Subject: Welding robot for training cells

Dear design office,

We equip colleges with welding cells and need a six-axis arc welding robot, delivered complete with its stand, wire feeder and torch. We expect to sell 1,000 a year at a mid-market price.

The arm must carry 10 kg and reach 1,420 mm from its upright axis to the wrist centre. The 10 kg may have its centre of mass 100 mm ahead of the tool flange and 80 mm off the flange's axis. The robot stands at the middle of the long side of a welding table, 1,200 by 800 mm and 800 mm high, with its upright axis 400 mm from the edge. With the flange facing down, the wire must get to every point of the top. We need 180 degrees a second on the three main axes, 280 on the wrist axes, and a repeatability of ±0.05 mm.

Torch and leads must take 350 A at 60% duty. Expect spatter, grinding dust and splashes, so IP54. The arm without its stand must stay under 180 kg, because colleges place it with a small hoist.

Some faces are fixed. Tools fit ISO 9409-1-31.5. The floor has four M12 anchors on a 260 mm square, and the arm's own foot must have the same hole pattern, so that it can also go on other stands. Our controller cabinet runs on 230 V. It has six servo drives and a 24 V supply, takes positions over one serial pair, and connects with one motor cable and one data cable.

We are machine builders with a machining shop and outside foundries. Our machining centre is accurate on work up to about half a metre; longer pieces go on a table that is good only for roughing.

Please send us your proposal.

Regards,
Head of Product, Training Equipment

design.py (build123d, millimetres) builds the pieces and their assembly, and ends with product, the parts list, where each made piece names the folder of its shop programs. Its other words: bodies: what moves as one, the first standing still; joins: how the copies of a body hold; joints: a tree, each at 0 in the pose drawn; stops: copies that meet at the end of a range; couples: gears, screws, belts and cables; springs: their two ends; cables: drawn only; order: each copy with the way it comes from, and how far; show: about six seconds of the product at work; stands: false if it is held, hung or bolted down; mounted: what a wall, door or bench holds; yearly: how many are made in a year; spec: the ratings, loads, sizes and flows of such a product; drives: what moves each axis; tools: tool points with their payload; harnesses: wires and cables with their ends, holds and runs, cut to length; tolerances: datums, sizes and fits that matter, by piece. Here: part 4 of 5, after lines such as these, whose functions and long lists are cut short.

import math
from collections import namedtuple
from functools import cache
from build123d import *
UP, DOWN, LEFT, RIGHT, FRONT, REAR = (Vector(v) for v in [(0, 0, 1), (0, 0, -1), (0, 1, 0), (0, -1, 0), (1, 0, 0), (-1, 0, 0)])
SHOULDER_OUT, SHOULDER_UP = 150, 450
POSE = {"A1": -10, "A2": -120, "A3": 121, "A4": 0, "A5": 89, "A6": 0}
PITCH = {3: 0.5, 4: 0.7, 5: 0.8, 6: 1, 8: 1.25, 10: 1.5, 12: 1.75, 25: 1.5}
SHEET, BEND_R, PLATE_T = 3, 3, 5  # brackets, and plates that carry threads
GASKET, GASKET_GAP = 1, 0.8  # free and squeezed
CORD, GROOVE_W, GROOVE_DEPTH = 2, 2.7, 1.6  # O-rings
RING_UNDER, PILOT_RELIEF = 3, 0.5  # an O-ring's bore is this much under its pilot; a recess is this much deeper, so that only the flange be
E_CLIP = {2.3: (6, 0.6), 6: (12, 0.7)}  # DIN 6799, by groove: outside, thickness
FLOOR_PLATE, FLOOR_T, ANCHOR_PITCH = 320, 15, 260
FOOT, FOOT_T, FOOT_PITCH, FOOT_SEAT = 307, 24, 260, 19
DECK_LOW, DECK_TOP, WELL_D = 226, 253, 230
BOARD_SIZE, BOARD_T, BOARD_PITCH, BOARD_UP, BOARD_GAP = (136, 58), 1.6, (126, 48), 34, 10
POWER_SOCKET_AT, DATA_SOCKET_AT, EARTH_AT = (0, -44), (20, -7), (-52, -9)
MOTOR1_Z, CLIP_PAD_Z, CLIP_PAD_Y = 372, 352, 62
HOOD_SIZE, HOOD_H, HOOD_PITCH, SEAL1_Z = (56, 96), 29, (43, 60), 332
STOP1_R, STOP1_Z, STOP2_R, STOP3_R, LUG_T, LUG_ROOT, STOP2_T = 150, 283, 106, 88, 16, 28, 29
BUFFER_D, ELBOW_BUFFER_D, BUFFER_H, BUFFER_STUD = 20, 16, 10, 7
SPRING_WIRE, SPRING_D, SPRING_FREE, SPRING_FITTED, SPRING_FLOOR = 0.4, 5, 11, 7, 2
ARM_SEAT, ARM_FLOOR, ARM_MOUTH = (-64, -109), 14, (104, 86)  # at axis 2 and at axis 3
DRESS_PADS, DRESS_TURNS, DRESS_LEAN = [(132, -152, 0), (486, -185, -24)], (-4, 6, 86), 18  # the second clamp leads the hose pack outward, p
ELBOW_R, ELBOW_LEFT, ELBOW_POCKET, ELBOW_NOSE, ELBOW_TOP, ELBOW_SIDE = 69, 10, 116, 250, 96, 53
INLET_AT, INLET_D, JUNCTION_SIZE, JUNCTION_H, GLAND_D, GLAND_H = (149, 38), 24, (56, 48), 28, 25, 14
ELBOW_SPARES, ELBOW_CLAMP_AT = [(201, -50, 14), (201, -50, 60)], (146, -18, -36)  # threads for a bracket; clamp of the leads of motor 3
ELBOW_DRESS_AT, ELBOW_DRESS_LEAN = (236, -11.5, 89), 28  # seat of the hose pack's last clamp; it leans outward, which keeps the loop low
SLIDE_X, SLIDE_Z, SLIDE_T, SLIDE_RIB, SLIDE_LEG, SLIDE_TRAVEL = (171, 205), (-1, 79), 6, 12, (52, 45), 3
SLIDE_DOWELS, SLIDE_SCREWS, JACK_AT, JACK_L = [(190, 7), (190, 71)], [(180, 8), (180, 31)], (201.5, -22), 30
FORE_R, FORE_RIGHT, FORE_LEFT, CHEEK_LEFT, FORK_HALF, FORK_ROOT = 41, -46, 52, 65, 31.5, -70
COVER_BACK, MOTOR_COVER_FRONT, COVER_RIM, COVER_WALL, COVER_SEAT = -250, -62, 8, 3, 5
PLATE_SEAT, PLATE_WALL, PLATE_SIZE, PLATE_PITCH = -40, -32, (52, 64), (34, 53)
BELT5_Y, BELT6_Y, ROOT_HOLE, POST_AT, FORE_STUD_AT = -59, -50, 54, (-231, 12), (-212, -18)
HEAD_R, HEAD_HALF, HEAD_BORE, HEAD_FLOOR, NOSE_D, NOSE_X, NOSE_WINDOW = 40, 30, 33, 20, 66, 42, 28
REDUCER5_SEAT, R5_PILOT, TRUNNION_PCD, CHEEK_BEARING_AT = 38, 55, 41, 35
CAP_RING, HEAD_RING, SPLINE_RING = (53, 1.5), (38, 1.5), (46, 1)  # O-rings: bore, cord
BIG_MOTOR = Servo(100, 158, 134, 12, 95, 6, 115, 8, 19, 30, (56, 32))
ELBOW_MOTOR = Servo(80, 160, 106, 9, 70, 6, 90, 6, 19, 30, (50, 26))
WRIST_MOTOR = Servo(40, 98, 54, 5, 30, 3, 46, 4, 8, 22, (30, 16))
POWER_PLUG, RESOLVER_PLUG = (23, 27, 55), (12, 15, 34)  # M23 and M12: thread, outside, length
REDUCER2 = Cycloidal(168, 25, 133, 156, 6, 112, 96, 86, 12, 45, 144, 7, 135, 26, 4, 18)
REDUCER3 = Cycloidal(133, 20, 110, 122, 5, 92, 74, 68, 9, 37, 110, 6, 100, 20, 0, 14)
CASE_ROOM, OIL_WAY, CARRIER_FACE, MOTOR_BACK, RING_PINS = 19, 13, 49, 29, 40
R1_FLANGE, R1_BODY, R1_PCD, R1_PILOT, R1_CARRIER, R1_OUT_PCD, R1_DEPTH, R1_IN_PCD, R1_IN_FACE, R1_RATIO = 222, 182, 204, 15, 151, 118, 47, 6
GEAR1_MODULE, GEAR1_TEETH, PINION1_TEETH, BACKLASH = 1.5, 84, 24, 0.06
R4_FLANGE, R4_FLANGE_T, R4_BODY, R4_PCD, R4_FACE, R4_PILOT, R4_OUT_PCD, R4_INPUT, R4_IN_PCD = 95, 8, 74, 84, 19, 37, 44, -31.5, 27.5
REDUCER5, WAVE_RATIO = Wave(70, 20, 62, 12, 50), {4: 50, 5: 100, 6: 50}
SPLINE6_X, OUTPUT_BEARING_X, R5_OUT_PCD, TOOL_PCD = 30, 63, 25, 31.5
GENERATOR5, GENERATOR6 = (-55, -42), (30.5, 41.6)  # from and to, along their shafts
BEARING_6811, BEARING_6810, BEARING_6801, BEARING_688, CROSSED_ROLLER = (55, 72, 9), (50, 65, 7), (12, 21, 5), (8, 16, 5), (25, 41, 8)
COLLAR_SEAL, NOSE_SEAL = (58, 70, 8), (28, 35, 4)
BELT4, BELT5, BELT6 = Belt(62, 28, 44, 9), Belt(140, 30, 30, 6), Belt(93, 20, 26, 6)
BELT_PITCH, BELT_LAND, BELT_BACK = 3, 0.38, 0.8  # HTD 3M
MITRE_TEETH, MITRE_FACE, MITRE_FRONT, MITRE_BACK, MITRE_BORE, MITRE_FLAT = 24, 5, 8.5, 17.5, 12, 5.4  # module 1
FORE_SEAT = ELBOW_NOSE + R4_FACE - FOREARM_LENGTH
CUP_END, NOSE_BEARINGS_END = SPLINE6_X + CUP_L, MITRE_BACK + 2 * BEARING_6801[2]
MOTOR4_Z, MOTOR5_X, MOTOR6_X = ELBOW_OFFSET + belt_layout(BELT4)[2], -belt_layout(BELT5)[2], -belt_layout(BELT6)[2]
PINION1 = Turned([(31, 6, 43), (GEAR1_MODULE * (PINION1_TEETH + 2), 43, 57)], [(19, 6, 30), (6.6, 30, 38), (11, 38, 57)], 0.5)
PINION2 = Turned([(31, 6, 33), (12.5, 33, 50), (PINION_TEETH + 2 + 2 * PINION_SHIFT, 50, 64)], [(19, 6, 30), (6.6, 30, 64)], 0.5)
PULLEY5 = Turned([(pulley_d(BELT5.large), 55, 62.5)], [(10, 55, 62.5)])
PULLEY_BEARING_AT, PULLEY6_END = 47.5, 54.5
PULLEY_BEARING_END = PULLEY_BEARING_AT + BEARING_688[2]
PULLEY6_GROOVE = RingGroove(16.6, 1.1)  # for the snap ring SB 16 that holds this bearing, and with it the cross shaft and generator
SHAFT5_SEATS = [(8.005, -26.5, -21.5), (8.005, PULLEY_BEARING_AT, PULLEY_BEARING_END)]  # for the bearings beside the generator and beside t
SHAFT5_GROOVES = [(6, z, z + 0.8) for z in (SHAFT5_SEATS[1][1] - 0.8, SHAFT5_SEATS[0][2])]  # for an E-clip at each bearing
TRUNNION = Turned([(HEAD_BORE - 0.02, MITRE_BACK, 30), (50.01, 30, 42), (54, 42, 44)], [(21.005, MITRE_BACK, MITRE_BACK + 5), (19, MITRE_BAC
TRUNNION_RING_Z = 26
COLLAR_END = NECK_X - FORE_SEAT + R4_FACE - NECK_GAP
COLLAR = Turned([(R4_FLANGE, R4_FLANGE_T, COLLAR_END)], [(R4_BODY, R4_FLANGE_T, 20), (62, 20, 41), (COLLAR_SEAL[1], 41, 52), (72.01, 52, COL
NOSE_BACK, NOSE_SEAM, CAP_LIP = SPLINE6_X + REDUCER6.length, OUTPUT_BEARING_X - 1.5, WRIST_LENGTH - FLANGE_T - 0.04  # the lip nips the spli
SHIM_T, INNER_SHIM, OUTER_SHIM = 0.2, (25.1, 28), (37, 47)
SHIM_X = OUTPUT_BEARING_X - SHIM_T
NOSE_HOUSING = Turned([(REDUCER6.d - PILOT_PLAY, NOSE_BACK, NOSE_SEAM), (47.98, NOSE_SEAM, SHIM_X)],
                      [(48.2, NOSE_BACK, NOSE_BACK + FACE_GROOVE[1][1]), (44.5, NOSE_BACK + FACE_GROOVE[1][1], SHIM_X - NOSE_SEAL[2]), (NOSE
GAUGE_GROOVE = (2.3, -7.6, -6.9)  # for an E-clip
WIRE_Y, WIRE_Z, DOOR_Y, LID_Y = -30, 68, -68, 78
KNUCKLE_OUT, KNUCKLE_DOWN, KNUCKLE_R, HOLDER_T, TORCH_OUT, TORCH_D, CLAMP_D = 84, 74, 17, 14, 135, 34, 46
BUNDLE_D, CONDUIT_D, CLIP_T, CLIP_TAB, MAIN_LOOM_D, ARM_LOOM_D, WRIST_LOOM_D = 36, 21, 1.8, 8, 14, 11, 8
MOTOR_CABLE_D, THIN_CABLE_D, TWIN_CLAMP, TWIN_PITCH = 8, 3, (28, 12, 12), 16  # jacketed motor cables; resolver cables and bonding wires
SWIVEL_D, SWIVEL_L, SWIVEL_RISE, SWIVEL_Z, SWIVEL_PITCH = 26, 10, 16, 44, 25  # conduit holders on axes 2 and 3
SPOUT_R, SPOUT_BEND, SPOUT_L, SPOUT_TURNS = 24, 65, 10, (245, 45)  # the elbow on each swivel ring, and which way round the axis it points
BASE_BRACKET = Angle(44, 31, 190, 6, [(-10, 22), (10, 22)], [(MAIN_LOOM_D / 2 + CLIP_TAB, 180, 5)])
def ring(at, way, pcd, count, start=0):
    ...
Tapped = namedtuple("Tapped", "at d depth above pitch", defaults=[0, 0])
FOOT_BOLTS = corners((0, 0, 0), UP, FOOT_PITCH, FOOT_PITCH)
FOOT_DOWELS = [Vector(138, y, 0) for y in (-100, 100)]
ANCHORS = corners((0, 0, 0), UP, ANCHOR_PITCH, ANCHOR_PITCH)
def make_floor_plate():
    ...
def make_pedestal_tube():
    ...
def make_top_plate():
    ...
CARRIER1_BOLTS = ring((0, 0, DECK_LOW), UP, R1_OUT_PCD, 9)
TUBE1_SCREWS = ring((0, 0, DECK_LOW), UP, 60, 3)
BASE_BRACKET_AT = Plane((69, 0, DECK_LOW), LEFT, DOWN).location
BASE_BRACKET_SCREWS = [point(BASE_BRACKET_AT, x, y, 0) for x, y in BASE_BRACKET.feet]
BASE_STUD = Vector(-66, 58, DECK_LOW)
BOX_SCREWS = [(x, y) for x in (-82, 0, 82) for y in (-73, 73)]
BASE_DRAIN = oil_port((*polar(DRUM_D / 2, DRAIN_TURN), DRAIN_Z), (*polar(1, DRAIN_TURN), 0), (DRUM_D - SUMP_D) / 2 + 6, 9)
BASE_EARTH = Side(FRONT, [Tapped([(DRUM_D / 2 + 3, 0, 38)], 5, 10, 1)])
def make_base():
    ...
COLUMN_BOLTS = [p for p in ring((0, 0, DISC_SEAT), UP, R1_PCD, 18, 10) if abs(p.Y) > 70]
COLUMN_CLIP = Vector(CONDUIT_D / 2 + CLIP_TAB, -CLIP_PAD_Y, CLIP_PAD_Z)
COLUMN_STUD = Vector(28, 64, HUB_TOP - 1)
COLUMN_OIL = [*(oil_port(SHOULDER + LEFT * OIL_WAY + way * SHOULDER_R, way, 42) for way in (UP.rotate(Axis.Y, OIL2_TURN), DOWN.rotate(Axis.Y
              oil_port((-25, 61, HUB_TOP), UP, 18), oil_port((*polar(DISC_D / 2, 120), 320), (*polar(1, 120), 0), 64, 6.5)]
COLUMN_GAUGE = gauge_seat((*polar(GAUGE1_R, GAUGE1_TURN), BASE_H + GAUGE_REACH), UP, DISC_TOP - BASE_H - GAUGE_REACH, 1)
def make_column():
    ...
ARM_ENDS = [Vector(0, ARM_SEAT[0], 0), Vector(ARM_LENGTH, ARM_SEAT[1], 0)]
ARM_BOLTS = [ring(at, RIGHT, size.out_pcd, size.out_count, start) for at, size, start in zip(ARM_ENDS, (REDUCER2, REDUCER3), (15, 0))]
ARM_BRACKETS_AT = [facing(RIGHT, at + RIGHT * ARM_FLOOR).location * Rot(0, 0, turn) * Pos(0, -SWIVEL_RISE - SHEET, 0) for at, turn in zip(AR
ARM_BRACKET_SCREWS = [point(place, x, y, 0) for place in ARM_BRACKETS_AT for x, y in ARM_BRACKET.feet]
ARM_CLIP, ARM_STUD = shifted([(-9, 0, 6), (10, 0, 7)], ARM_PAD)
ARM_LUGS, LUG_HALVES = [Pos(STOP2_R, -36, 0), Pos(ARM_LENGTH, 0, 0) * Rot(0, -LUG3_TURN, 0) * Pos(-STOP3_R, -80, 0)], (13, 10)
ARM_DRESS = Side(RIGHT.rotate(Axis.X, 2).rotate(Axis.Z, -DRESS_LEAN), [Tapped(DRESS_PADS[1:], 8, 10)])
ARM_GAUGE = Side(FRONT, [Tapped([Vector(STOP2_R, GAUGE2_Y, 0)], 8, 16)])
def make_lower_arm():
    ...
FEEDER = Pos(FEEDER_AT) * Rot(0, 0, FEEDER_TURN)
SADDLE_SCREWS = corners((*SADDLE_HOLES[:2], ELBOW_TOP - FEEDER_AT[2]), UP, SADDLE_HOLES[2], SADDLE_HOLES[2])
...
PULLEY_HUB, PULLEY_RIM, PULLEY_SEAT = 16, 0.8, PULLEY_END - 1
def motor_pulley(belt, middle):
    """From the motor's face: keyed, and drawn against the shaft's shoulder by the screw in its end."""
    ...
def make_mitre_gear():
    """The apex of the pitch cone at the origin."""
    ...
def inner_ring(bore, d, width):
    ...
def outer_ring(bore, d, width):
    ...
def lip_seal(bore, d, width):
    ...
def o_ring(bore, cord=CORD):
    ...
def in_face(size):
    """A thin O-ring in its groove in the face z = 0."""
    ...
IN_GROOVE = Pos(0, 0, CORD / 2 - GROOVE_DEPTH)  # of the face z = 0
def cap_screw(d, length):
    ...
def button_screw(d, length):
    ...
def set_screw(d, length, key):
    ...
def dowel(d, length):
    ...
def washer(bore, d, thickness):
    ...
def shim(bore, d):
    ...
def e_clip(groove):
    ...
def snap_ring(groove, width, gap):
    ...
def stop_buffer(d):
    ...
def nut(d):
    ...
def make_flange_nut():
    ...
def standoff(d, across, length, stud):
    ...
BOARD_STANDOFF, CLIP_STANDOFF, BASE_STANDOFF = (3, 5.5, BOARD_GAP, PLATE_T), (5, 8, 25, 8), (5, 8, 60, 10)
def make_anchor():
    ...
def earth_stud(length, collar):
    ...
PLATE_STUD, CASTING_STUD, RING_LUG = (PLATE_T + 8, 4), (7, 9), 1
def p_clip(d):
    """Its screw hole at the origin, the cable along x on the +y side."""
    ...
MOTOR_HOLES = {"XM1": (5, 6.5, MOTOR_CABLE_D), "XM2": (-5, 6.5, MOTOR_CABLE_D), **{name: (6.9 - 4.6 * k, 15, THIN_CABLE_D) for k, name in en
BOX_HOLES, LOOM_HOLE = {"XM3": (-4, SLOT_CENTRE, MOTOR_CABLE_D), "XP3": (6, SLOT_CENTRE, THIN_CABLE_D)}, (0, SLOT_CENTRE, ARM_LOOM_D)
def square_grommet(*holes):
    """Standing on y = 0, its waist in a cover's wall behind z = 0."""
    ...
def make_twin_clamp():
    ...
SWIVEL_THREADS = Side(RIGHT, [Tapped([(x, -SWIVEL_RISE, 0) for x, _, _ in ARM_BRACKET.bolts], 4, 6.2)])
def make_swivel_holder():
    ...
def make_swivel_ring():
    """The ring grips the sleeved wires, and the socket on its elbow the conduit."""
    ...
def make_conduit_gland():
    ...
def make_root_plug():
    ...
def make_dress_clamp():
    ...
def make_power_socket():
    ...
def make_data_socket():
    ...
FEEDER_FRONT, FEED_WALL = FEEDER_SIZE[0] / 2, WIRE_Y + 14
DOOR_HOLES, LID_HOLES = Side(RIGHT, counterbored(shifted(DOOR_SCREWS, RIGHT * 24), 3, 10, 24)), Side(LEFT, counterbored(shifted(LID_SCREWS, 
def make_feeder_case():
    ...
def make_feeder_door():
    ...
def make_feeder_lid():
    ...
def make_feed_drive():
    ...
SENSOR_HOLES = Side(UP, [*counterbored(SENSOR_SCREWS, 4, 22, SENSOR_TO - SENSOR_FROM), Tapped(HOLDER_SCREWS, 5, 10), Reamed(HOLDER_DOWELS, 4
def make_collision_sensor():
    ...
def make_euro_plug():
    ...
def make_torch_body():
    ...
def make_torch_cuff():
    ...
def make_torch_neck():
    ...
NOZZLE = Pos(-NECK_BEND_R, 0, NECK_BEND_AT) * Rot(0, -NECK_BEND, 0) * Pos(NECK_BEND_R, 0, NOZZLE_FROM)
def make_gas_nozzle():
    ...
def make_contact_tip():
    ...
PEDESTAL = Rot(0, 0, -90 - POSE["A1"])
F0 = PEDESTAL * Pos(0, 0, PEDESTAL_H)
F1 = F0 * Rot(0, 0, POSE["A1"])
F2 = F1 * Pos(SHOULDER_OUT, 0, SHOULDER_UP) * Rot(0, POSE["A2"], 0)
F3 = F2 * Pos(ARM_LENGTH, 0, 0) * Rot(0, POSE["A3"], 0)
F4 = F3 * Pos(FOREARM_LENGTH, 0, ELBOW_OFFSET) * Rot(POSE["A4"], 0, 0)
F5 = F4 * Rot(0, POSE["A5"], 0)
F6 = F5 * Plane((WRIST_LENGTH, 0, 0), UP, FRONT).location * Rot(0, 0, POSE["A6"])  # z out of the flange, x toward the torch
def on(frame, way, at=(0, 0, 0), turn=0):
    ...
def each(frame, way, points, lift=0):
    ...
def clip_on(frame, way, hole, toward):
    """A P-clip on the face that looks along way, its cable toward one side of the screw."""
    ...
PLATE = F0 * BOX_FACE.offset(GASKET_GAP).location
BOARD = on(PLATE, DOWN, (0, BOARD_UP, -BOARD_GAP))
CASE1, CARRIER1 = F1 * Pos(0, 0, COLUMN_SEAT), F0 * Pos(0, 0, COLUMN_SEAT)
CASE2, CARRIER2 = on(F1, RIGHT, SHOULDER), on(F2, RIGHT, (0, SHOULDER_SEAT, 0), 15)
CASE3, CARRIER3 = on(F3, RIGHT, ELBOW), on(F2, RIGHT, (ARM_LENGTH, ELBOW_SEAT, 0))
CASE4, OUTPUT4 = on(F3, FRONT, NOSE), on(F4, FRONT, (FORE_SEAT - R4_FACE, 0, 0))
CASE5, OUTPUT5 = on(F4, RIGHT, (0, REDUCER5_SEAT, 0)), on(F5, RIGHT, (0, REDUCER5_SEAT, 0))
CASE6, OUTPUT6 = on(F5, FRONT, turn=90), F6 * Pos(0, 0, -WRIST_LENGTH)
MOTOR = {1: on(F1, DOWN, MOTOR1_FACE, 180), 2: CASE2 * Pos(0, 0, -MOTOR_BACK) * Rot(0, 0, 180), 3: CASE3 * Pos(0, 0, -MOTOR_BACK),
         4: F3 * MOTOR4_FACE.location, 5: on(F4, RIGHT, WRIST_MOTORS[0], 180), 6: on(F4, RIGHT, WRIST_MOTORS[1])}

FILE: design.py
SERVOS = {1: (BIG_MOTOR, UP), 2: (BIG_MOTOR, FRONT), 3: (ELBOW_MOTOR, FRONT), 4: (WRIST_MOTOR, FRONT), 5: (WRIST_MOTOR, FRONT), 6: (WRIST_MOTOR, REAR)}
SOCKETS = {n: [MOTOR[n] * mouth.location for mouth in motor_sockets(*SERVOS[n])] for n in MOTOR}
BELTS = {4: BELT4, 5: BELT5, 6: BELT6}
BELT_AT = {4: on(F3, FRONT, (ELBOW_NOSE + R4_INPUT - 3, 0, MOTOR4_Z), -90), 5: on(F4, RIGHT, (MOTOR5_X, BELT5_Y, 0)), 6: on(F4, RIGHT, (MOTOR6_X, BELT6_Y, 0))}
BELT_OUT = {n: round((BELT_AT[n].position - MOTOR[n].position).length, 1) for n in BELTS}
ROTOR = {1: MOTOR[1] * Rot(0, 0, 180 / PINION1_TEETH), 2: CARRIER2 * Pos(0, 0, -MOTOR_BACK), 3: CARRIER3 * Pos(0, 0, -MOTOR_BACK),
         **{n: MOTOR[n] * Rot(0, 0, groove_turns(BELTS[n])[0] + 180 * (n == 5)) for n in BELTS}}
INPUT4 = CASE4 * Rot(0, 0, groove_turns(BELT4)[1] - 90)
INPUT5, INPUT6 = on(F4, RIGHT, turn=groove_turns(BELT5)[1]), on(F4, RIGHT, turn=groove_turns(BELT6)[1])
HEAD_SIDE = on(F5, RIGHT)
BEVEL = on(F5, FRONT, turn=180 / MITRE_TEETH - groove_turns(BELT6)[1] - POSE["A5"])
CRANKS = {2: [CARRIER2 * c for c in cranks(REDUCER2)], 3: [CARRIER3 * c for c in cranks(REDUCER3)]}
BELT_LID, MOTOR_LID = on(F4, RIGHT, (0, FORE_RIGHT - GASKET_GAP, 0)), on(F4, LEFT, (0, FORE_LEFT + GASKET_GAP, 0))
ELBOW_LID = F3 * HATCH.offset(GASKET_GAP).location
UNDER_LID = Pos(0, 0, -(GASKET + GASKET_GAP) / 2)
CAP5 = on(F4, LEFT, (0, REDUCER5_SEAT + REDUCER5.length, 0))
FEED = F3 * FEEDER
EURO = on(FEED, FRONT, (FEEDER_FRONT + 2, WIRE_Y, WIRE_Z))
TORCH, KNUCKLE_CAP = F6 * Pos(TORCH_OUT, 0, 0), F6 * KNUCKLE_FACE.offset(TONGUE_T).location
HOOD_LID, JUNCTION_LID = F1 * Pos(0, 0, CLIP_PAD_Z + GASKET_GAP), on(F3, RIGHT, INLET + RIGHT * GASKET_GAP)
HOOD_GROMMETS, BOX_GROMMET = [HOOD_LID * in_wall(at).location for at in HOOD.slots], JUNCTION_LID * in_wall(JUNCTION_BOX.slots[0]).location
GLAND = JUNCTION_LID * Pos(0, 0, JUNCTION_H)
BASE_POST = on(F0 * BASE_BRACKET_AT, RIGHT, (BASE_BRACKET.bolts[0][0], 0, BASE_BRACKET.bolts[0][1]))
CLIP_POSTS = [on(F3, LEFT, ELBOW_POST), on(F4, LEFT, (POST_AT[0], PLATE_WALL, POST_AT[1]))]

# name: diameter, body, place. The clips of base, elbow and forearm hold the harness on the line of axes 1 and 4.
CLIPS = {
    "Base clip-1": (MAIN_LOOM_D, "base", clip_on(BASE_POST, UP, UP * BASE_STANDOFF[2], REAR)),
    "Conduit clip-1": (CONDUIT_D, "column", clip_on(F1, UP, COLUMN_CLIP, REAR)),
    "Arm clip-1": (ARM_LOOM_D, "lower arm", clip_on(F2, LEFT, ARM_CLIP, DOWN)),
    "Wrist clip-1": (WRIST_LOOM_D, "elbow", clip_on(CLIP_POSTS[0], UP, UP * CLIP_STANDOFF[2], RIGHT)),
    "Wrist clip-2": (WRIST_LOOM_D, "forearm", clip_on(CLIP_POSTS[1], UP, UP * CLIP_STANDOFF[2], LEFT)),
}
DRESS_CLAMPS = [*(on(F2, way, pad, turn) for way, pad, turn in zip((RIGHT, ARM_DRESS.way), DRESS_PADS, DRESS_TURNS)), on(F3, ELBOW_DRESS.way, ELBOW_DRESS_AT, DRESS_TURNS[2])]
# The conduit ends on axes 2 and 3 in elbows that turn in their holders, so that its loops stand still and only the loose wires in the arm twist.
SWIVELS = [F2 * place * Pos(0, SHEET + SWIVEL_RISE, SWIVEL_Z) for place in ARM_BRACKETS_AT]
SWIVEL_RINGS = [on(frame, RIGHT, (x, at.Y - ARM_FLOOR - SWIVEL_Z, z), turn) for (frame, x, z), at, turn in zip(((F1, SHOULDER_OUT, SHOULDER_UP), (F3, 0, 0)), ARM_ENDS, SPOUT_TURNS)]
ELBOW_CLAMP = on(F3, DOWN, ELBOW_CLAMP_AT)
BUFFERS = [on(lug, way, way * LUG_T / 2) for lug in (on(F1, LEFT, (STOP1_R, 0, STOP1_Z)), *(F2 * lug for lug in ARM_LUGS)) for way in (UP, DOWN)]
OIL_PLUGS = [on(frame, port.way, port.features[0].at[0]) for frame, ports in ((F1, COLUMN_OIL), (F3, ELBOW_OIL), (F0, [BASE_DRAIN])) for port in ports]
GREASE_PLUGS = [*(on(F5, port.way, port.features[0].at[0]) for port in HEAD_PORTS), *each(CAP5, UP, CAP_PLUGS)]
GAUGES = [on(frame, seat.way, seat.features[0].at[0]) for frame, seat in [(F1, COLUMN_GAUGE), (F2, ARM_GAUGE), (F3, ELBOW_GAUGE), (CASE4, COLLAR_GAUGE), (F4, FOREARM_GAUGE)]]
SHAFT_WASHERS = [on(INPUT5, UP, UP * PULLEY5.outside[0][2]), on(INPUT5, DOWN, UP * GENERATOR5[0]), on(BEVEL, UP, UP * GENERATOR6[1]), *(ROTOR[n] * Pos(0, 0, PULLEY_SEAT) for n in BELTS)]
CASTING_STUDS = [on(F0, DOWN, BASE_STUD), on(F1, UP, COLUMN_STUD), on(F2, LEFT, ARM_STUD), on(F3, LEFT, ELBOW_STUD), on(F4, LEFT, FORE_STUD)]
FLANGE_NUTS = [*(stud * Pos(0, 0, CASTING_STUD[1] + lugs * RING_LUG) for stud, lugs in zip(CASTING_STUDS, (2, 2, 2, 2, 1))), on(PLATE, DOWN, (*EARTH_AT, -PLATE_STUD[1] - RING_LUG)),  # on the earth lugs
               PLATE * Pos(*EARTH_AT, PLATE_T), on(BASE_POST, DOWN, DOWN * SHEET)]
HOLDER_PINS = each(F6, UP, SENSOR_DOWELS + HOLDER_DOWELS, -5)
PILOT_RINGS = {n: MOTOR[n] * Pos(0, 0, SERVOS[n][0].pilot_h / 2) for n in (1, 2, 3)}


def flange_screws(n):
    m = SERVOS[n][0]
    return each(MOTOR[n], DOWN, WRIST_MOTOR_SCREWS if m is WRIST_MOTOR else ring((0, 0, 0), UP, m.pcd, 4, 45), m.flange)


def sunk_screws(frame, side):
    return each(frame, side.way, side.features[0].at, -side.features[0].depth)


# The feeder's screws go through its bracket into nuts: thread, and what lies between head and nut.
NUTS = {"feeder": (6, 5 - SADDLE_HIGH + SHEET)}

# What each set of screws holds: piece, body, places. All take threadlocker, which also seals the threads that pass through a plate.
SCREWS = {
    "foot": ("Screw M12x40", "base", each(F0, UP, FOOT_BOLTS, FOOT_SEAT + 2.5)),
    "carrier 1": ("Screw M10x40", "base", each(F0, DOWN, CARRIER1_BOLTS)),
    "cable tube": ("Screw M5x14", "base", each(F0, DOWN, TUBE1_SCREWS, 5)),
    "base bracket": ("Screw M5x10", "base", each(F0, DOWN, BASE_BRACKET_SCREWS, SHEET)),
    "earth boss": ("Screw M5x8", "base", each(F0, FRONT, BASE_EARTH.features[0].at)),
    "connector plate": ("Screw M5x16", "base", each(PLATE, UP, BOX_SCREWS, PLATE_T)),
    "power socket": ("Screw M4x8", "base", each(PLATE * Pos(*POWER_SOCKET_AT, PLATE_T), UP, POWER_SOCKET_SCREWS, 4)),
    "data socket": ("Screw M3x8", "base", each(PLATE * Pos(*DATA_SOCKET_AT, PLATE_T), UP, DATA_SOCKET_SCREWS, 3)),
    "board": ("Screw M3x6", "base", each(PLATE, DOWN, BOARD_POSTS, BOARD_GAP + BOARD_T)),
    "centre gear": ("Screw M4x12", "centre gear", sunk_screws(CASE1 * Pos(0, 0, R1_IN_FACE), CENTRE_GEAR_HOLES)),
    "column": ("Screw M8x45", "column", each(F1, UP, COLUMN_BOLTS)),
    "motor 1": ("Screw M8x25", "column", flange_screws(1)),
    "motor 2": ("Screw M8x25", "column", flange_screws(2)),
    "motor 3": ("Screw M6x20", "elbow", flange_screws(3)),
    "motor 4": ("Screw M4x12", "elbow", flange_screws(4)),
    "motor 5": ("Screw M4x10", "forearm", flange_screws(5)),
    "motor 6": ("Screw M4x10", "forearm", flange_screws(6)),
    "pinion 1": ("Screw M6x20", "rotor 1", [ROTOR[1] * Pos(0, 0, PINION1.inside[1][2])]),
    **{f"pinion {n}": ("Screw M6x50", f"rotor {n}", [ROTOR[n] * Pos(0, 0, PINION2.inside[1][2])]) for n in (2, 3)},
    "case 2": ("Screw M6x35", "column", each(CASE2, UP, ring((0, 0, REDUCER2.flange_t), UP, REDUCER2.pcd, 16, 11.25))),
    "case 3": ("Screw M5x30", "elbow", each(CASE3, UP, ring((0, 0, REDUCER3.flange_t), UP, REDUCER3.pcd, 16, 11.25))),
    **{f"carrier {k + 2}": ("Screw M8x25", "lower arm", each(F2, RIGHT, ARM_BOLTS[k], ARM_FLOOR)) for k in (0, 1)},
    "arm brackets": ("Screw M5x10", "lower arm", each(F2, RIGHT, ARM_BRACKET_SCREWS, SHEET)),
    "cable hood": ("Screw M4x12", "column", each(HOOD_LID, UP, HOOD.screws, COVER_SEAT)),
    "junction box": ("Screw M3x12", "elbow", each(JUNCTION_LID, UP, JUNCTION_SCREWS, COVER_SEAT)),
    "motor bracket": ("Screw M5x16", "elbow", each(F3, LEFT, MOTOR4_BRACKET_SCREWS, SLIDE_T + 1)),
    "twin clamp": ("Screw M5x20", "elbow", [ELBOW_CLAMP * Pos(0, 0, TWIN_CLAMP[2])]),
    **{f"swivel {k}": ("Screw M4x8", "lower arm", each(place, RIGHT, SWIVEL_THREADS.features[0].at, SHEET)) for k, place in enumerate(SWIVELS, 1)},
    "pulley 4": ("Screw M3x12", "input 4", each(INPUT4 * Pos(0, 0, R4_INPUT), DOWN, PULLEY4_HOLES.features[0].at)),
    "collar": ("Screw M3x35", "elbow", sunk_screws(CASE4, COLLAR_HOLES)),
    "elbow cover": ("Screw M4x12", "elbow", each(ELBOW_LID, UP, HATCH_SCREWS, COVER_SEAT)),
    "forearm": ("Screw M5x60", "forearm", each(F4, FRONT, FORE_BOLTS, 1)),  # on washers; a long bit reaches them through the root plug's hole, a ratchet from under the motor cover
    "reducer 5": ("Screw M3x30", "forearm", each(CAP5, UP, WRIST_CAP_HOLES.features[0].at)),
    "motor plates": ("Screw M4x12", "forearm", each(F4, RIGHT, PLATE_SCREWS[0] + PLATE_SCREWS[1], PLATE_T)),
    "belt cover": ("Screw M3x12", "forearm", each(BELT_LID, UP, BELT_COVER_SCREWS, COVER_SEAT)),
    "motor cover": ("Screw M3x12", "forearm", each(MOTOR_LID, UP, MOTOR_COVER_SCREWS, COVER_SEAT)),
    "head": ("Screw M4x16", "wrist", each(F5, RIGHT, HEAD_BOLTS)),
    "trunnion": ("Screw M3x16", "wrist", sunk_screws(HEAD_SIDE, TRUNNION_HOLES)),
    "pulley 5": ("Button screw M3x8", "input 5", [SHAFT_WASHERS[0] * Pos(0, 0, 0.8)]),
    "generator 5": ("Button screw M3x8", "input 5", [SHAFT_WASHERS[1] * Pos(0, 0, 0.8)]),
    "generator 6": ("Button screw M3x8", "input 6", [SHAFT_WASHERS[2] * Pos(0, 0, 0.8)]),
    **{f"motor pulley {n}": ("Button screw M3x8", f"rotor {n}", [SHAFT_WASHERS[n - 1] * Pos(0, 0, 0.8)]) for n in BELTS},
    "reducer 6": ("Screw M3x45", "wrist", each(CASE6, UP, BEARING_CAP_HOLES.features[0].at)),
    "tool flange": ("Screw M3x12", "flange", each(OUTPUT6, DOWN, CUP_WASHER_HOLES.features[0].at)),
    "insulator": ("Screw M5x12", "flange", sunk_screws(F6, INSULATOR_HOLES)),
    "sensor": ("Screw M4x25", "flange", sunk_screws(F6, SENSOR_HOLES)),
    "torch arm": ("Screw M5x20", "flange", sunk_screws(F6, TORCH_ARM_FOOT)),

    "knuckle": ("Screw M8x25", "flange", [KNUCKLE_CAP * Pos(0, 0, KNUCKLE_DISC.inside[0][2])]),
    "torch clamp": ("Screw M5x16", "torch", each(F6, LEFT, CLAMP_SCREWS)),
    "feeder bracket": ("Screw M6x10", "elbow", each(FEED, UP, SADDLE_SCREWS, SHEET)),
    "feeder": ("Screw M6x20", "elbow", each(FEED, UP, FEEDER_BOLTS, 5)),
    "feeder door": ("Screw M3x20", "elbow", sunk_screws(FEED, DOOR_HOLES)),
    "feeder lid": ("Screw M3x12", "elbow", sunk_screws(FEED, LID_HOLES)),
    **{name: ("Screw M5x8", body, [place * Pos(0, 0, CLIP_T)]) for name, (_, body, place) in CLIPS.items()},
}


def screws(d, length, kind="Screw"):
    shape = (cap_screw if kind == "Screw" else button_screw)(d, length)
    return [place * shape for piece, _, places in SCREWS.values() if piece == f"{kind} M{d}x{length}" for place in places]


def nuts(size):
    return [on(place, DOWN, DOWN * grip) * nut(d) for holding, (d, grip) in NUTS.items() if d == size for place in SCREWS[holding][2]]


def copies(shape, *places):
    return [place * shape for place in places]


if __name__ == "__main__":
    assembly = Compound(children=[
        PEDESTAL * make_floor_plate(),  # Floor plate-1
        PEDESTAL * Pos(0, 0, FLOOR_T) * Rot(0, 0, 45) * make_pedestal_tube(),  # Pedestal tube-1
        F0 * make_top_plate(),  # Top plate-1
        *copies(make_anchor(), *each(PEDESTAL, UP, ANCHORS, FLOOR_T)),  # Anchor
        *copies(dowel(10, 24), *each(F0, UP, FOOT_DOWELS, -12)),  # Foot dowel
        *copies(washer(13, 24, 2.5), *each(F0, UP, FOOT_BOLTS, FOOT_SEAT)),  # Foot washer
        F0 * make_base(),  # Base-1
        F0 * Pos(0, 0, DECK_LOW) * make_base_cable_tube(),  # Base cable tube-1
        on(F0, DOWN, UP * DECK_LOW) * IN_GROOVE * o_ring(45),  # O-ring 45-1
        on(F0, DOWN) * IN_GROOVE * o_ring(230),  # O-ring 230-1
        F0 * BASE_BRACKET_AT * make_base_bracket(),  # Base bracket-1
        BASE_POST * standoff(*BASE_STANDOFF),  # Base standoff-1
        CLIPS["Base clip-1"][2] * p_clip(MAIN_LOOM_D),  # Base clip-1
        PLATE * make_connector_plate(),  # Connector plate-1
        PLATE * UNDER_LID * make_connector_gasket(),  # Connector gasket-1
        PLATE * Pos(*POWER_SOCKET_AT, PLATE_T) * make_power_socket(),  # Power socket-1
        PLATE * Pos(*DATA_SOCKET_AT, PLATE_T) * make_data_socket(),  # Data socket-1
        on(PLATE, DOWN, EARTH_AT) * earth_stud(*PLATE_STUD),  # Earth stud-1
        *copies(earth_stud(*CASTING_STUD), *CASTING_STUDS),  # Bonding stud
        *copies(make_flange_nut(), *FLANGE_NUTS),  # Flange nut
        *copies(standoff(*BOARD_STANDOFF), *each(PLATE, DOWN, BOARD_POSTS)),  # Board standoff
        BOARD * make_resolver_board(),  # Resolver board-1
        CASE1 * make_reducer_1_case(),  # Reducer 1 case-1
        CARRIER1 * make_reducer_1_carrier(),  # Reducer 1 carrier-1
        CASE1 * make_reducer_1_input(),  # Reducer 1 input-1
        CASE1 * Pos(0, 0, R1_IN_FACE) * make_centre_gear(),  # Centre gear-1
        F1 * make_column(),  # Column-1
        F1 * Pos(0, 0, SEAL1_Z) * lip_seal(45, 62, 8),  # Column seal-1
        HOOD_LID * make_cable_hood(),  # Cable hood-1
        HOOD_LID * UNDER_LID * make_cable_hood_gasket(),  # Cable hood gasket-1
        HOOD_GROMMETS[0] * square_grommet(*MOTOR_HOLES.values()),  # Hood grommet-1
        HOOD_GROMMETS[1] * square_grommet(LOOM_HOLE),  # Loom grommet-1
        *copies(stator(BIG_MOTOR), MOTOR[1], MOTOR[2]),  # Main motor stator
        *copies(brake(BIG_MOTOR), MOTOR[1], MOTOR[2]),  # Main motor brake
        *copies(rotor(BIG_MOTOR), ROTOR[1], ROTOR[2]),  # Main motor rotor
        MOTOR[1] * resolver(*SERVOS[1]),  # Motor 1 resolver-1
        MOTOR[2] * resolver(*SERVOS[2]),  # Motor 2 resolver-1
        ROTOR[1] * make_short_pinion(),  # Short pinion-1
        *copies(make_long_pinion(), ROTOR[2], ROTOR[3]),  # Long pinion
        CASE2 * cycloidal_case(REDUCER2),  # Reducer 2 case-1
        CARRIER2 * cycloidal_carrier(REDUCER2),  # Reducer 2 carrier-1
        *copies(crank_gear(REDUCER2), *CRANKS[2]),  # Reducer 2 crank gear
        F2 * make_lower_arm(),  # Lower arm-1
        *copies(make_arm_bracket(), *[F2 * place for place in ARM_BRACKETS_AT]),  # Arm bracket
        *copies(make_swivel_holder(), *SWIVELS),  # Swivel holder
        *copies(make_swivel_ring(), *SWIVEL_RINGS),  # Swivel ring
        CLIPS["Arm clip-1"][2] * p_clip(ARM_LOOM_D),  # Arm clip-1
        CASE3 * cycloidal_case(REDUCER3),  # Reducer 3 case-1
        CARRIER3 * cycloidal_carrier(REDUCER3),  # Reducer 3 carrier-1
        *copies(crank_gear(REDUCER3), *CRANKS[3]),  # Reducer 3 crank gear
        F3 * make_elbow_housing(),  # Elbow housing-1
        MOTOR[3] * stator(ELBOW_MOTOR),  # Motor 3 stator-1
        MOTOR[3] * brake(ELBOW_MOTOR),  # Motor 3 brake-1
        MOTOR[3] * resolver(*SERVOS[3]),  # Motor 3 resolver-1
        ROTOR[3] * rotor(ELBOW_MOTOR),  # Motor 3 rotor-1
        *copies(plug(*POWER_PLUG), *[SOCKETS[n][0] for n in (1, 2, 3)]),  # Power plug
        *copies(plug(*RESOLVER_PLUG), *[SOCKETS[n][1] for n in (1, 2, 3)]),  # Resolver plug
        JUNCTION_LID * make_junction_box(),  # Junction box-1
        JUNCTION_LID * UNDER_LID * make_junction_box_gasket(),  # Junction box gasket-1
        BOX_GROMMET * square_grommet(*BOX_HOLES.values()),  # Box grommet-1
        ELBOW_CLAMP * make_twin_clamp(),  # Twin clamp-1
        GLAND * make_conduit_gland(),  # Conduit gland-1
        ELBOW_LID * make_elbow_cover(),  # Elbow cover-1
        ELBOW_LID * UNDER_LID * make_elbow_cover_gasket(),  # Elbow cover gasket-1
        F3 * make_motor_bracket(),  # Motor bracket-1
        *copies(dowel(5, 12), *each(F3, LEFT, MOTOR4_DOWELS, -7)),  # Bracket dowel
        *copies(washer(5.3, 10, 1), *each(F3, LEFT, MOTOR4_BRACKET_SCREWS, SLIDE_T)),  # Bracket washer
        on(F3, DOWN, JACK) * set_screw(5, JACK_L, 2.5),  # Jack screw-1
        *copies(stator(WRIST_MOTOR), MOTOR[4], MOTOR[5], MOTOR[6]),  # Wrist motor stator
        *copies(brake(WRIST_MOTOR), MOTOR[4], MOTOR[5], MOTOR[6]),  # Wrist motor brake
        *copies(rotor(WRIST_MOTOR), ROTOR[4], ROTOR[5], ROTOR[6]),  # Wrist motor rotor
        *copies(resolver(*SERVOS[4]), MOTOR[4], MOTOR[5]),  # Wrist motor resolver
        MOTOR[6] * resolver(*SERVOS[6]),  # Motor 6 resolver-1
        ROTOR[4] * motor_pulley(BELT4, BELT_OUT[4]),  # Motor pulley 28-1
        ROTOR[5] * motor_pulley(BELT5, BELT_OUT[5]),  # Motor pulley 30-1
        ROTOR[6] * motor_pulley(BELT6, BELT_OUT[6]),  # Motor pulley 20-1
        BELT_AT[4] * toothed_belt(BELT4),  # Belt 4-1
        BELT_AT[5] * toothed_belt(BELT5),  # Belt 5-1
        BELT_AT[6] * toothed_belt(BELT6),  # Belt 6-1
        CASE4 * make_reducer_4_housing(),  # Reducer 4 housing-1
        OUTPUT4 * make_reducer_4_output(),  # Reducer 4 output-1
        INPUT4 * make_reducer_4_input(),  # Reducer 4 input-1
        INPUT4 * Pos(0, 0, R4_INPUT) * make_roll_pulley(),  # Roll pulley-1
        CASE4 * make_collar(),  # Collar-1
        CASE4 * Pos(0, 0, COLLAR_END - BEARING_6811[2]) * inner_ring(*BEARING_6811),  # Collar bearing inner-1
        CASE4 * Pos(0, 0, COLLAR_END - BEARING_6811[2]) * outer_ring(*BEARING_6811),  # Collar bearing outer-1
        CASE4 * Pos(0, 0, COLLAR.inside[2][1]) * lip_seal(*COLLAR_SEAL),  # Collar seal-1
        OUTPUT4 * make_seal_sleeve(),  # Seal sleeve-1
        F4 * make_forearm(),  # Forearm-1
        on(F4, FRONT, (FORE_SEAT - 2, 0, 0)) * make_forearm_cable_tube(),  # Forearm cable tube-1
        on(F4, FRONT, (FORK_ROOT, 0, 0)) * make_root_plug(),  # Root plug-1
        *copies(washer(5.3, 10, 1), *each(F4, FRONT, FORE_BOLTS)),  # Forearm washer
        *copies(standoff(*CLIP_STANDOFF), *CLIP_POSTS),  # Clip standoff
        *copies(p_clip(WRIST_LOOM_D), CLIPS["Wrist clip-1"][2], CLIPS["Wrist clip-2"][2]),  # Wrist clip
        *copies(make_motor_plate(), MOTOR[5], MOTOR[6]),  # Motor plate
        BELT_LID * make_belt_cover(),  # Belt cover-1
        BELT_LID * UNDER_LID * make_belt_cover_gasket(),  # Belt cover gasket-1
        MOTOR_LID * make_motor_cover(),  # Motor cover-1
        MOTOR_LID * UNDER_LID * make_motor_cover_gasket(),  # Motor cover gasket-1
        CASE5 * make_reducer_5_housing(),  # Reducer 5 housing-1
        OUTPUT5 * make_reducer_5_output(),  # Reducer 5 output-1
        INPUT5 * make_reducer_5_generator(),  # Reducer 5 generator-1
        CAP5 * make_wrist_cap(),  # Wrist cap-1
        INPUT5 * make_cross_shaft(),  # Cross shaft-1
        *copies(e_clip(6), INPUT5 * Pos(0, 0, SHAFT5_GROOVES[0][2] - E_CLIP[6][1]), INPUT5 * Pos(0, 0, SHAFT5_GROOVES[1][1])),  # Shaft clip
        INPUT5 * make_key(),  # Key-1
        INPUT5 * make_bend_pulley(),  # Bend pulley-1
        *copies(washer(3.2, 12, 0.8), *SHAFT_WASHERS),  # Shaft washer
        F5 * make_wrist_head(),  # Wrist head-1
        HEAD_SIDE * make_trunnion(),  # Trunnion-1
        INPUT6 * make_pulley_shaft(),  # Pulley shaft-1
        BEVEL * make_bevel_shaft(),  # Bevel shaft-1
        *copies(make_mitre_gear(), INPUT6, BEVEL),  # Mitre gear
        HEAD_SIDE * Pos(0, 0, CHEEK_BEARING_AT) * inner_ring(*BEARING_6810),  # Cheek bearing inner-1
        HEAD_SIDE * Pos(0, 0, CHEEK_BEARING_AT) * outer_ring(*BEARING_6810),  # Cheek bearing outer-1
        on(F4, LEFT, CHEEK_GROOVE.features[0].at[0]) * snap_ring(CHEEK_GROOVE.features[0], 2.3, 10),  # Snap ring-1
        *copies(inner_ring(*BEARING_6801), *[HEAD_SIDE * Pos(0, 0, seat[1]) for seat in TRUNNION.inside[::2]]),  # Trunnion bearing inner
        *copies(outer_ring(*BEARING_6801), *[HEAD_SIDE * Pos(0, 0, seat[1]) for seat in TRUNNION.inside[::2]]),  # Trunnion bearing outer
        *copies(inner_ring(*BEARING_6801), *[BEVEL * Pos(0, 0, MITRE_BACK + z) for z in (0, BEARING_6801[2])]),  # Nose bearing inner
        *copies(outer_ring(*BEARING_6801), *[BEVEL * Pos(0, 0, MITRE_BACK + z) for z in (0, BEARING_6801[2])]),  # Nose bearing outer
        CASE6 * Pos(0, 0, NOSE_BEARINGS_END) * snap_ring(HEAD_UNDERCUTS.features[0], 1.75, 5),  # Nose snap ring-1
        HEAD_SIDE * Pos(0, 0, SHAFT5_SEATS[0][1]) * inner_ring(*BEARING_688),  # Generator bearing inner-1
        HEAD_SIDE * Pos(0, 0, SHAFT5_SEATS[0][1]) * outer_ring(*BEARING_688),  # Generator bearing outer-1
        HEAD_SIDE * Pos(0, 0, PULLEY_BEARING_AT) * inner_ring(*BEARING_688),  # Pulley bearing inner-1
        HEAD_SIDE * Pos(0, 0, PULLEY_BEARING_AT) * outer_ring(*BEARING_688),  # Pulley bearing outer-1
        HEAD_SIDE * Pos(0, 0, PULLEY_BEARING_END) * snap_ring(PULLEY6_GROOVE, 1.75, 4),  # Pulley snap ring-1
        CASE6 * make_reducer_6_housing(),  # Reducer 6 housing-1
        OUTPUT6 * make_reducer_6_output(),  # Reducer 6 output-1
        BEVEL * make_reducer_6_generator(),  # Reducer 6 generator-1
        CASE6 * make_nose_housing(),  # Nose housing-1
        CASE6 * Pos(0, 0, NOSE_HOUSING.inside[-1][1]) * lip_seal(*NOSE_SEAL),  # Nose seal-1
        CASE6 * make_bearing_cap(),  # Bearing cap-1
        OUTPUT6 * Pos(0, 0, OUTPUT_BEARING_X) * inner_ring(*CROSSED_ROLLER),  # Flange bearing inner-1
        CASE6 * Pos(0, 0, OUTPUT_BEARING_X) * outer_ring(*CROSSED_ROLLER),  # Flange bearing outer-1
        OUTPUT6 * Pos(0, 0, SHIM_X) * shim(*INNER_SHIM),  # Inner shim-1
        CASE6 * Pos(0, 0, SHIM_X) * shim(*OUTER_SHIM),  # Outer shim-1
        OUTPUT6 * make_seal_race(),  # Seal race-1
        OUTPUT6 * make_cup_washer(),  # Cup washer-1
        *copies(dowel(3, 8), *each(OUTPUT6, UP, CUP_DOWELS, CUP_END - 3.4)),  # Cup dowel
        F6 * make_tool_flange(),  # Tool flange-1
        F6 * Pos(TOOL_PCD / 2, 0, -7) * dowel(5, 14),  # Flange dowel-1
        *copies(dowel(4, 10), *HOLDER_PINS),  # Holder dowel
        F6 * make_insulating_flange(),  # Insulating flange-1
        F6 * make_collision_sensor(),  # Collision sensor-1
        F6 * make_torch_arm(),  # Torch arm-1
        on(F6, LEFT, KNUCKLE_PIN + RIGHT * 6) * dowel(PIN_D, 12),  # Knuckle dowel-1
        F6 * make_torch_clamp(),  # Torch clamp-1
        KNUCKLE_CAP * make_knuckle_disc(),  # Knuckle disc-1
        TORCH * make_torch_body(),  # Torch body-1
        TORCH * make_torch_cuff(),  # Torch cuff-1
        TORCH * make_torch_neck(),  # Torch neck-1
        TORCH * NOZZLE * make_gas_nozzle(),  # Gas nozzle-1
        TORCH * NOZZLE * make_contact_tip(),  # Contact tip-1
        FEED * make_feeder_bracket(),  # Feeder bracket-1
        *copies(make_feeder_pad(), *each(FEED, UP, FEEDER_BOLTS, SADDLE_HIGH)),  # Feeder pad
        FEED * make_feeder_case(),  # Feeder case-1
        FEED * make_feeder_door(),  # Feeder door-1
        FEED * make_feed_drive(),  # Feed drive-1
        FEED * make_feeder_lid(),  # Feeder lid-1
        EURO * make_euro_plug(),  # Euro plug-1
        *copies(make_dress_clamp(), *DRESS_CLAMPS),  # Dress clamp
        CLIPS["Conduit clip-1"][2] * p_clip(CONDUIT_D),  # Conduit clip-1
        *copies(stop_buffer(BUFFER_D), *BUFFERS[:4]),  # Buffer
        *copies(stop_buffer(ELBOW_BUFFER_D), *BUFFERS[4:]),  # Elbow buffer
        *copies(make_gauge_cartridge(), *GAUGES),  # Gauge cartridge
        *copies(make_gauge_pin(), *GAUGES),  # Gauge pin
        *copies(make_gauge_spring(), *[place * Pos(0, 0, SPRING_FLOOR) for place in GAUGES]),  # Gauge spring
        *copies(e_clip(2.3), *[place * Pos(0, 0, GAUGE_GROOVE[1]) for place in GAUGES]),  # Gauge clip
        *copies(set_screw(10, 8, 5), *OIL_PLUGS),  # Oil plug
        *copies(set_screw(8, 8, 4), *GREASE_PLUGS),  # Grease plug
        *copies(o_ring(50), *[carrier * Pos(0, 0, CARRIER_FACE) * IN_GROOVE for carrier in (CARRIER2, CARRIER3)]),  # O-ring 50
        on(CARRIER1, DOWN, (0, 0, -R1_DEPTH)) * IN_GROOVE * o_ring(98),  # O-ring 98-1
        *copies(o_ring(BIG_MOTOR.pilot - RING_UNDER), PILOT_RINGS[1], PILOT_RINGS[2]),  # O-ring 92
        PILOT_RINGS[3] * o_ring(ELBOW_MOTOR.pilot - RING_UNDER),  # O-ring 67-1
        CASE1 * Pos(0, 0, R1_PILOT / 2) * o_ring(R1_BODY - RING_UNDER),  # O-ring 179-1
        CASE2 * Pos(0, 0, 3 - REDUCER2.pilot_h) * o_ring(REDUCER2.pilot - RING_UNDER),  # O-ring 141-1
        CASE3 * Pos(0, 0, 3 - REDUCER3.pilot_h) * o_ring(REDUCER3.pilot - RING_UNDER),  # O-ring 107-1
        on(CAP5, DOWN) * in_face(CAP_RING) * o_ring(*CAP_RING),  # O-ring 53-1
        on(F5, LEFT, LEFT * HEAD_HALF) * in_face(HEAD_RING) * o_ring(*HEAD_RING),  # O-ring 38-1
        HEAD_SIDE * Pos(0, 0, TRUNNION_RING_Z) * o_ring(HEAD_BORE - RING_UNDER),  # O-ring 30-1
        *copies(o_ring(*SPLINE_RING), *[on(CASE6, way, UP * z) * in_face(SPLINE_RING) for way, z in ((UP, SPLINE6_X), (DOWN, NOSE_BACK))]),  # O-ring 46
        *nuts(6),  # Nut M6
        *screws(3, 6),  # Screw M3x6
        *screws(3, 8),  # Screw M3x8
        *screws(3, 12),  # Screw M3x12
        *screws(3, 16),  # Screw M3x16
        *screws(3, 20),  # Screw M3x20
        *screws(3, 30),  # Screw M3x30
        *screws(3, 35),  # Screw M3x35
        *screws(3, 45),  # Screw M3x45
        *screws(4, 8),  # Screw M4x8
        *screws(4, 10),  # Screw M4x10
        *screws(4, 12),  # Screw M4x12
        *screws(4, 16),  # Screw M4x16
        *screws(4, 25),  # Screw M4x25
        *screws(5, 8),  # Screw M5x8
        *screws(5, 10),  # Screw M5x10
        *screws(5, 12),  # Screw M5x12
        *screws(5, 14),  # Screw M5x14
        *screws(5, 16),  # Screw M5x16
        *screws(5, 20),  # Screw M5x20
        *screws(5, 30),  # Screw M5x30
        *screws(5, 60),  # Screw M5x60
        *screws(6, 10),  # Screw M6x10
        *screws(6, 20),  # Screw M6x20
        *screws(6, 35),  # Screw M6x35
        *screws(6, 50),  # Screw M6x50
        *screws(8, 25),  # Screw M8x25
        *screws(8, 45),  # Screw M8x45
        *screws(10, 40),  # Screw M10x40
        *screws(12, 40),  # Screw M12x40
        *screws(3, 8, "Button screw"),  # Button screw M3x8
    ])


# ================================================================ the product
def numbered(piece, *numbers):
    return [f"{piece}-{n}" for n in numbers]


def first(*pieces):
    return [f"{piece}-1" for piece in pieces]


def screw_names(holding):
    piece, _, places = SCREWS[holding]
    earlier = list(SCREWS.values())[:list(SCREWS).index(holding)]
    before = sum(len(others) for name, _, others in earlier if name == piece)
    return numbered(piece, *range(before + 1, before + len(places) + 1))


def nut_names(holding):
    d = NUTS[holding][0]
    before = sum(len(SCREWS[other][2]) for other in list(NUTS)[:list(NUTS).index(holding)] if NUTS[other][0] == d)
    return numbered(f"Nut M{d}", *range(before + 1, before + len(SCREWS[holding][2]) + 1))


def thread(d, start, end, male=False, pitch=0):
    return {"male": male, "d": d, "pitch": pitch or PITCH[d], "from": Vector(start), "to": Vector(end)}


def threads(*sides):
    return [thread(f.d, at, Vector(at) - side.way * f.depth, pitch=f.pitch) for side in sides for f in side.features if isinstance(f, Tapped) for at in f.at]


def socket_threads(n):
    return [thread(d, mouth.origin, mouth.origin - mouth.z_dir * 8, True, 1) for mouth, d in zip(motor_sockets(*SERVOS[n]), (POWER_PLUG[0], RESOLVER_PLUG[0]))]


def standoff_threads(d, _, length, stud):
    return [thread(d, (0, 0, 0), DOWN * stud, True), thread(d, UP * length, UP * (length - 2.4 * d))]


def bought(name, material, finish, grams, tapped=(), **more):
    return {"bought": name, "material": material, "finish": finish, "grams": grams, **({"threads": tapped} if tapped else {}), **more}


ORANGE, BLACK = "#f0501e paint", "black paint"
IRON, CAST_ALLOY, STEEL, GEAR_STEEL, ALLOY = "ductile iron", "aluminium A356", "mild steel S235", "case-hardening steel 16MnCr5", "aluminium 6061-T6"
MADE = [
    (STEEL, BLACK, ["Floor plate", "Pedestal tube", "Top plate", "Connector plate", "Feeder bracket", "Arm bracket"]),
    (STEEL, "zinc steel", ["Base bracket", "Motor plate"]),
    (IRON, BLACK, ["Base"]),
    (IRON, ORANGE, ["Column", "Lower arm"]),
    (CAST_ALLOY, ORANGE, ["Elbow housing", "Forearm", "Wrist head", "Belt cover", "Motor cover", "Elbow cover"]),
    (CAST_ALLOY, BLACK, ["Cable hood", "Junction box"]),
    (ALLOY, ORANGE, ["Collar", "Wrist cap", "Nose housing"]),
    (ALLOY, "aluminium", ["Torch arm", "Torch clamp", "Knuckle disc", "Roll pulley", "Motor bracket"]),
    (GEAR_STEEL, "steel", ["Centre gear", "Short pinion", "Long pinion"]),
    ("steel C45", "steel", ["Base cable tube", "Trunnion", "Pulley shaft", "Cross shaft", "Bevel shaft", "Cup washer"]),
    ("steel C45", "blackened steel", ["Tool flange", "Bearing cap"]),
    ("bearing steel 100Cr6", "steel", ["Seal sleeve", "Seal race"]),
    ("stainless steel 303", "stainless steel", ["Gauge cartridge", "Gauge pin"]),
    ("stainless steel 304", "stainless steel", ["Gauge spring"]),
    ("acetal (POM)", "white plastic", ["Forearm cable tube", "Feeder pad"]),
    ("phenolic laminate", "black plastic", ["Insulating flange"]),
    ("rubber NBR", "black rubber", ["Belt cover gasket", "Motor cover gasket", "Elbow cover gasket", "Cable hood gasket", "Junction box gasket", "Connector gasket"]),
    ("FR4", "green plastic", ["Resolver board"]),
]

PLANNED_THREADS = {"Column": threads(COLUMN_GAUGE), "Lower arm": threads(ARM_GAUGE), "Elbow housing": threads(ELBOW_GAUGE), "Collar": threads(COLLAR_GAUGE),
                   "Forearm": threads(FOREARM_GAUGE), "Gauge cartridge": [thread(8, DOWN * 7, DOWN * 2, True)]}

MAIN_SERVO = "AC servo motor 100 square, 230 V, 1.8 kW, 5.7 N m, peak 17 N m, 5000 rpm, 9 A, with 24 V brake 12 N m, resolver and oil seal"
ELBOW_SERVO = "AC servo motor 80 square, 230 V, 1 kW, 3.2 N m, peak 9.6 N m, 5000 rpm, 5.5 A, with 24 V brake 4.5 N m, resolver and oil seal"
WRIST_SERVO = "AC servo motor 40 square, 230 V, 200 W, 0.4 N m, peak 1.2 N m, 6000 rpm, 1.6 A, with 24 V brake 0.6 N m, resolver and keyed shaft"
GEARS = {
    1: "hollow cycloidal reducer size 50, 32.54 to 1, 490 N m, peak 1225 N m, with angular contact main bearings",
    2: "two-stage cycloidal reducer size 56, 40 pins, 560 N m, peak 1400 N m, with angular contact main bearings",
    3: "two-stage cycloidal reducer size 25, 40 pins, 245 N m, peak 612 N m, with angular contact main bearings",
    4: "strain wave reducer size 20 with hollow shaft 21, 50 to 1, 25 N m, peak 56 N m, with crossed roller bearing for a tilting moment of 187 N m",
    5: "flat strain wave reducer size 20 with sealed crossed roller bearing, 100 to 1, 28 N m, peak 57 N m",
    6: "strain wave reducer, cup component set 17, 50 to 1, 16 N m, peak 34 N m, generator bored 8 with flat, boss with two dowel holes",
}
WIRE_FEEDER = "robot wire feeder, four rolls, 42 V 100 W motor with encoder, 24 V gas valve, Euro socket"
TORCH_BODY = "MIG robot torch body 350 A, liquid cooled, with swivel cuff for the cable's sleeve"
SWAN_NECK = "MIG torch neck 350 A, 22.5 degrees, with nut, contact tip and gas nozzle"
SWIVEL = "split swivel holder for corrugated conduit 21, with an elbow that turns in it"
BOUGHT = {
    "Main motor stator": bought(MAIN_SERVO, "steel", BLACK, 3800),
    "Main motor brake": bought(MAIN_SERVO, "steel", BLACK, 1100),
    "Main motor rotor": bought(MAIN_SERVO, "steel", "steel", 1300, threads(ROTOR_END)),
    "Motor 1 resolver": bought(MAIN_SERVO, "aluminium", BLACK, 700, socket_threads(1)),
    "Motor 2 resolver": bought(MAIN_SERVO, "aluminium", BLACK, 700, socket_threads(2)),
    "Motor 3 stator": bought(ELBOW_SERVO, "steel", BLACK, 2100),
    "Motor 3 brake": bought(ELBOW_SERVO, "steel", BLACK, 650),
    "Motor 3 rotor": bought(ELBOW_SERVO, "steel", "steel", 950, threads(ROTOR_END)),
    "Motor 3 resolver": bought(ELBOW_SERVO, "aluminium", BLACK, 500, socket_threads(3)),
    "Wrist motor stator": bought(WRIST_SERVO, "steel", BLACK, 400),
    "Wrist motor brake": bought(WRIST_SERVO, "steel", BLACK, 130),
    "Wrist motor rotor": bought(WRIST_SERVO, "steel", "steel", 130, threads(WRIST_ROTOR_END)),
    "Wrist motor resolver": bought(WRIST_SERVO, "aluminium", BLACK, 90),
    "Motor 6 resolver": bought(WRIST_SERVO, "aluminium", BLACK, 90),
    "Reducer 1 case": bought(GEARS[1], "bearing steel", "grey steel", 4900, threads(CASE1_THREADS)),
    "Reducer 1 carrier": bought(GEARS[1], "bearing steel", "steel", 7800, threads(CARRIER1_THREADS)),
    "Reducer 1 input": bought(GEARS[1], "alloy steel", "steel", 480, threads(SUN1_THREADS)),
    "Reducer 2 case": bought(GEARS[2], "bearing steel", ORANGE, 2350),
    "Reducer 2 carrier": bought(GEARS[2], "bearing steel", "steel", 4550, threads(carrier_threads(REDUCER2))),
    "Reducer 2 crank gear": bought(GEARS[2], "bearing steel", "steel", 220),
    "Reducer 3 case": bought(GEARS[3], "bearing steel", ORANGE, 1550),
    "Reducer 3 carrier": bought(GEARS[3], "bearing steel", "steel", 2450, threads(carrier_threads(REDUCER3))),
    "Reducer 3 crank gear": bought(GEARS[3], "bearing steel", "steel", 140),
    "Reducer 4 housing": bought(GEARS[4], "alloy steel", ORANGE, 1050),
    "Reducer 4 output": bought(GEARS[4], "bearing steel", "steel", 300, threads(OUTPUT4_THREADS)),
    "Reducer 4 input": bought(GEARS[4], "alloy steel", "steel", 85, threads(INPUT4_THREADS)),
    "Reducer 5 housing": bought(GEARS[5], "alloy steel", "grey steel", 260),
    "Reducer 5 output": bought(GEARS[5], "alloy steel", "steel", 220, threads(OUTPUT5_THREADS)),
    "Reducer 5 generator": bought(GEARS[5], "alloy steel", "steel", 170),
    "Reducer 6 housing": bought(GEARS[6], "cast iron", "grey steel", 75),
    "Reducer 6 output": bought(GEARS[6], "alloy steel", "steel", 30),
    "Reducer 6 generator": bought(GEARS[6], "bearing steel", "steel", 45),
    **{f"Belt {n}": bought(f"timing belt round-tooth 3 mm, {b.width} wide, endless, {b.teeth * BELT_PITCH} long, {b.teeth} teeth", "rubber", "light grey rubber", 5, flexible=True) for n, b in BELTS.items()},
    **{f"Motor pulley {b.small}": bought(f"timing pulley HTD 3M, {b.small} teeth, {b.width} mm belt, bore 8 with keyway", "aluminium 6061", "aluminium", b.small // 2 + 2) for b in BELTS.values()},
    "Bend pulley": bought(f"timing pulley HTD 3M, {BELT5.large} teeth, {BELT5.width} mm belt, steel, without hub or flanges, bore 10 with keyway", "steel", "steel", 27),
    "Mitre gear": bought("mitre bevel gear, module 1, 24 teeth, hardened and lapped, bore 12 with flat", "hardened steel", "steel", 13),
    "Cheek bearing inner": bought("thin section bearing 50 x 65 x 7, sealed, radial, 6.1 kN", "bearing steel", "steel", 20),
    "Cheek bearing outer": bought("thin section bearing 50 x 65 x 7, sealed, radial, 6.1 kN", "bearing steel", "steel", 32),
    "Collar bearing inner": bought("thin section bearing 55 x 72 x 9, sealed, radial, 8.8 kN, static 8.1 kN", "bearing steel", "steel", 32),
    "Collar bearing outer": bought("thin section bearing 55 x 72 x 9, sealed, radial, 8.8 kN, static 8.1 kN", "bearing steel", "steel", 51),
    "Snap ring": bought("internal circlip, flat snap ring SB 65 x 1.5", "spring steel", "blackened steel", 5, flexible=True),
    "Nose snap ring": bought("internal circlip, flat snap ring SB 21 x 1", "spring steel", "blackened steel", 0.8, flexible=True),
    "Pulley snap ring": bought("internal circlip, flat snap ring SB 16 x 1", "spring steel", "blackened steel", 0.6, flexible=True),
    **{f"Flange bearing {part}": bought("crossed roller bearing 25 x 41 x 8, split outer ring, sealed, 3.83 kN", "bearing steel", "steel", mass) for part, mass in (("inner", 13), ("outer", 37))},
    **{f"{where} shim": bought("shim ring {} x {}, chosen at assembly from 0.05 to 0.40 in steps of 0.01".format(*size), "spring steel", "steel", grams)
       for where, size, grams in (("Inner", INNER_SHIM, 0.2), ("Outer", OUTER_SHIM, 1))},
    "Shaft clip": {"bought": "DIN6799 6"},
    "Gauge clip": {"bought": "DIN6799 2.3"},
    **{name: bought(f"stop buffer {d} x 10, solid polyurethane 95 Shore A, bonded to a steel disc with stud M6 x 7", "TPU", finish, grams, [thread(6, (0, 0, 0), DOWN * BUFFER_STUD, True)])
       for name, d, finish, grams in (("Buffer", BUFFER_D, "white plastic", 9), ("Elbow buffer", ELBOW_BUFFER_D, "black plastic", 7))},
    **{f"{where} bearing {part}": bought("deep groove ball bearing {}, {} x {} x {}, sealed, clearance C{}".format(number, *size, play), "bearing steel", "steel", mass)
       for where, number, size, play, grams in (("Trunnion", 6801, BEARING_6801, 3, (2, 4)), ("Nose", 6801, BEARING_6801, 3, (2, 4)),
                                                ("Generator", 688, BEARING_688, 3, (1.4, 2.6)), ("Pulley", 688, BEARING_688, 4, (1.4, 2.6)))
       for part, mass in zip(("inner", "outer"), grams)},
    "Column seal": bought("rotary shaft seal 45 x 62 x 8, type A, nbr", "rubber", "black rubber", 22),
    "Collar seal": bought("rotary shaft seal 58 x 70 x 8, type A, nbr", "rubber", "black rubber", 22),
    "Nose seal": bought("rotary shaft seal 28 x 35 x 4, type G, nbr", "rubber", "black rubber", 2),
    **{f"O-ring {d}": {"bought": f"ORING {d}x{cord}"} for d, cord in (CAP_RING, HEAD_RING, SPLINE_RING, *((d, CORD) for d in (30, 45, 50, 67, 92, 98, 107, 141, 179, 230)))},
    "Oil plug": bought("screw plug DIN906 M10x1, steel, hexagon socket 5", "steel", "zinc steel", 4, [thread(10, (0, 0, 0), DOWN * 8, True, 1)]),
    "Grease plug": bought("screw plug DIN906 M8x1, steel, hexagon socket 4", "steel", ORANGE, 2.5, [thread(8, (0, 0, 0), DOWN * 8, True, 1)]),
    "Root plug": bought("rubber blanking plug 54, NBR", "rubber", "black rubber", 14),
    "Hood grommet": bought("split square cable grommet 21, two cables 8 and four cables 3, IP54", "rubber", "black rubber", 5),
    "Loom grommet": bought("split square cable grommet 21, cable 10 to 12, IP54", "rubber", "black rubber", 5),
    "Box grommet": bought("split square cable grommet 21, cables 8 and 3, IP54", "rubber", "black rubber", 6),
    "Twin clamp": bought("split twin cable clamp, cables 8 and 3, screw M5", "PA6", "black plastic", 3),
    "Swivel holder": bought(SWIVEL, "aluminium", "black paint", 18, threads(SWIVEL_THREADS)),
    "Swivel ring": bought(SWIVEL, "acetal (POM)", "black plastic", 6),
    "Conduit gland": bought("split conduit gland M25 x 1.5 for corrugated conduit 21, IP54", "PA6", "black plastic", 14, [thread(GLAND_D, (0, 0, 0), DOWN * GLAND_BOSS, True)]),
    **{name[:-2]: bought(f"cushioned steel loop clamp for cable {d}, screw M5", "steel", "zinc steel", d // 2 + 3) for name, (d, _, _) in CLIPS.items()},
    "Dress clamp": bought("hose pack clamp 32 to 37, hinged, with M8 stud and lock nut", "steel", "zinc steel", 50, [thread(8, (0, 0, 0), DOWN * 8, True)]),
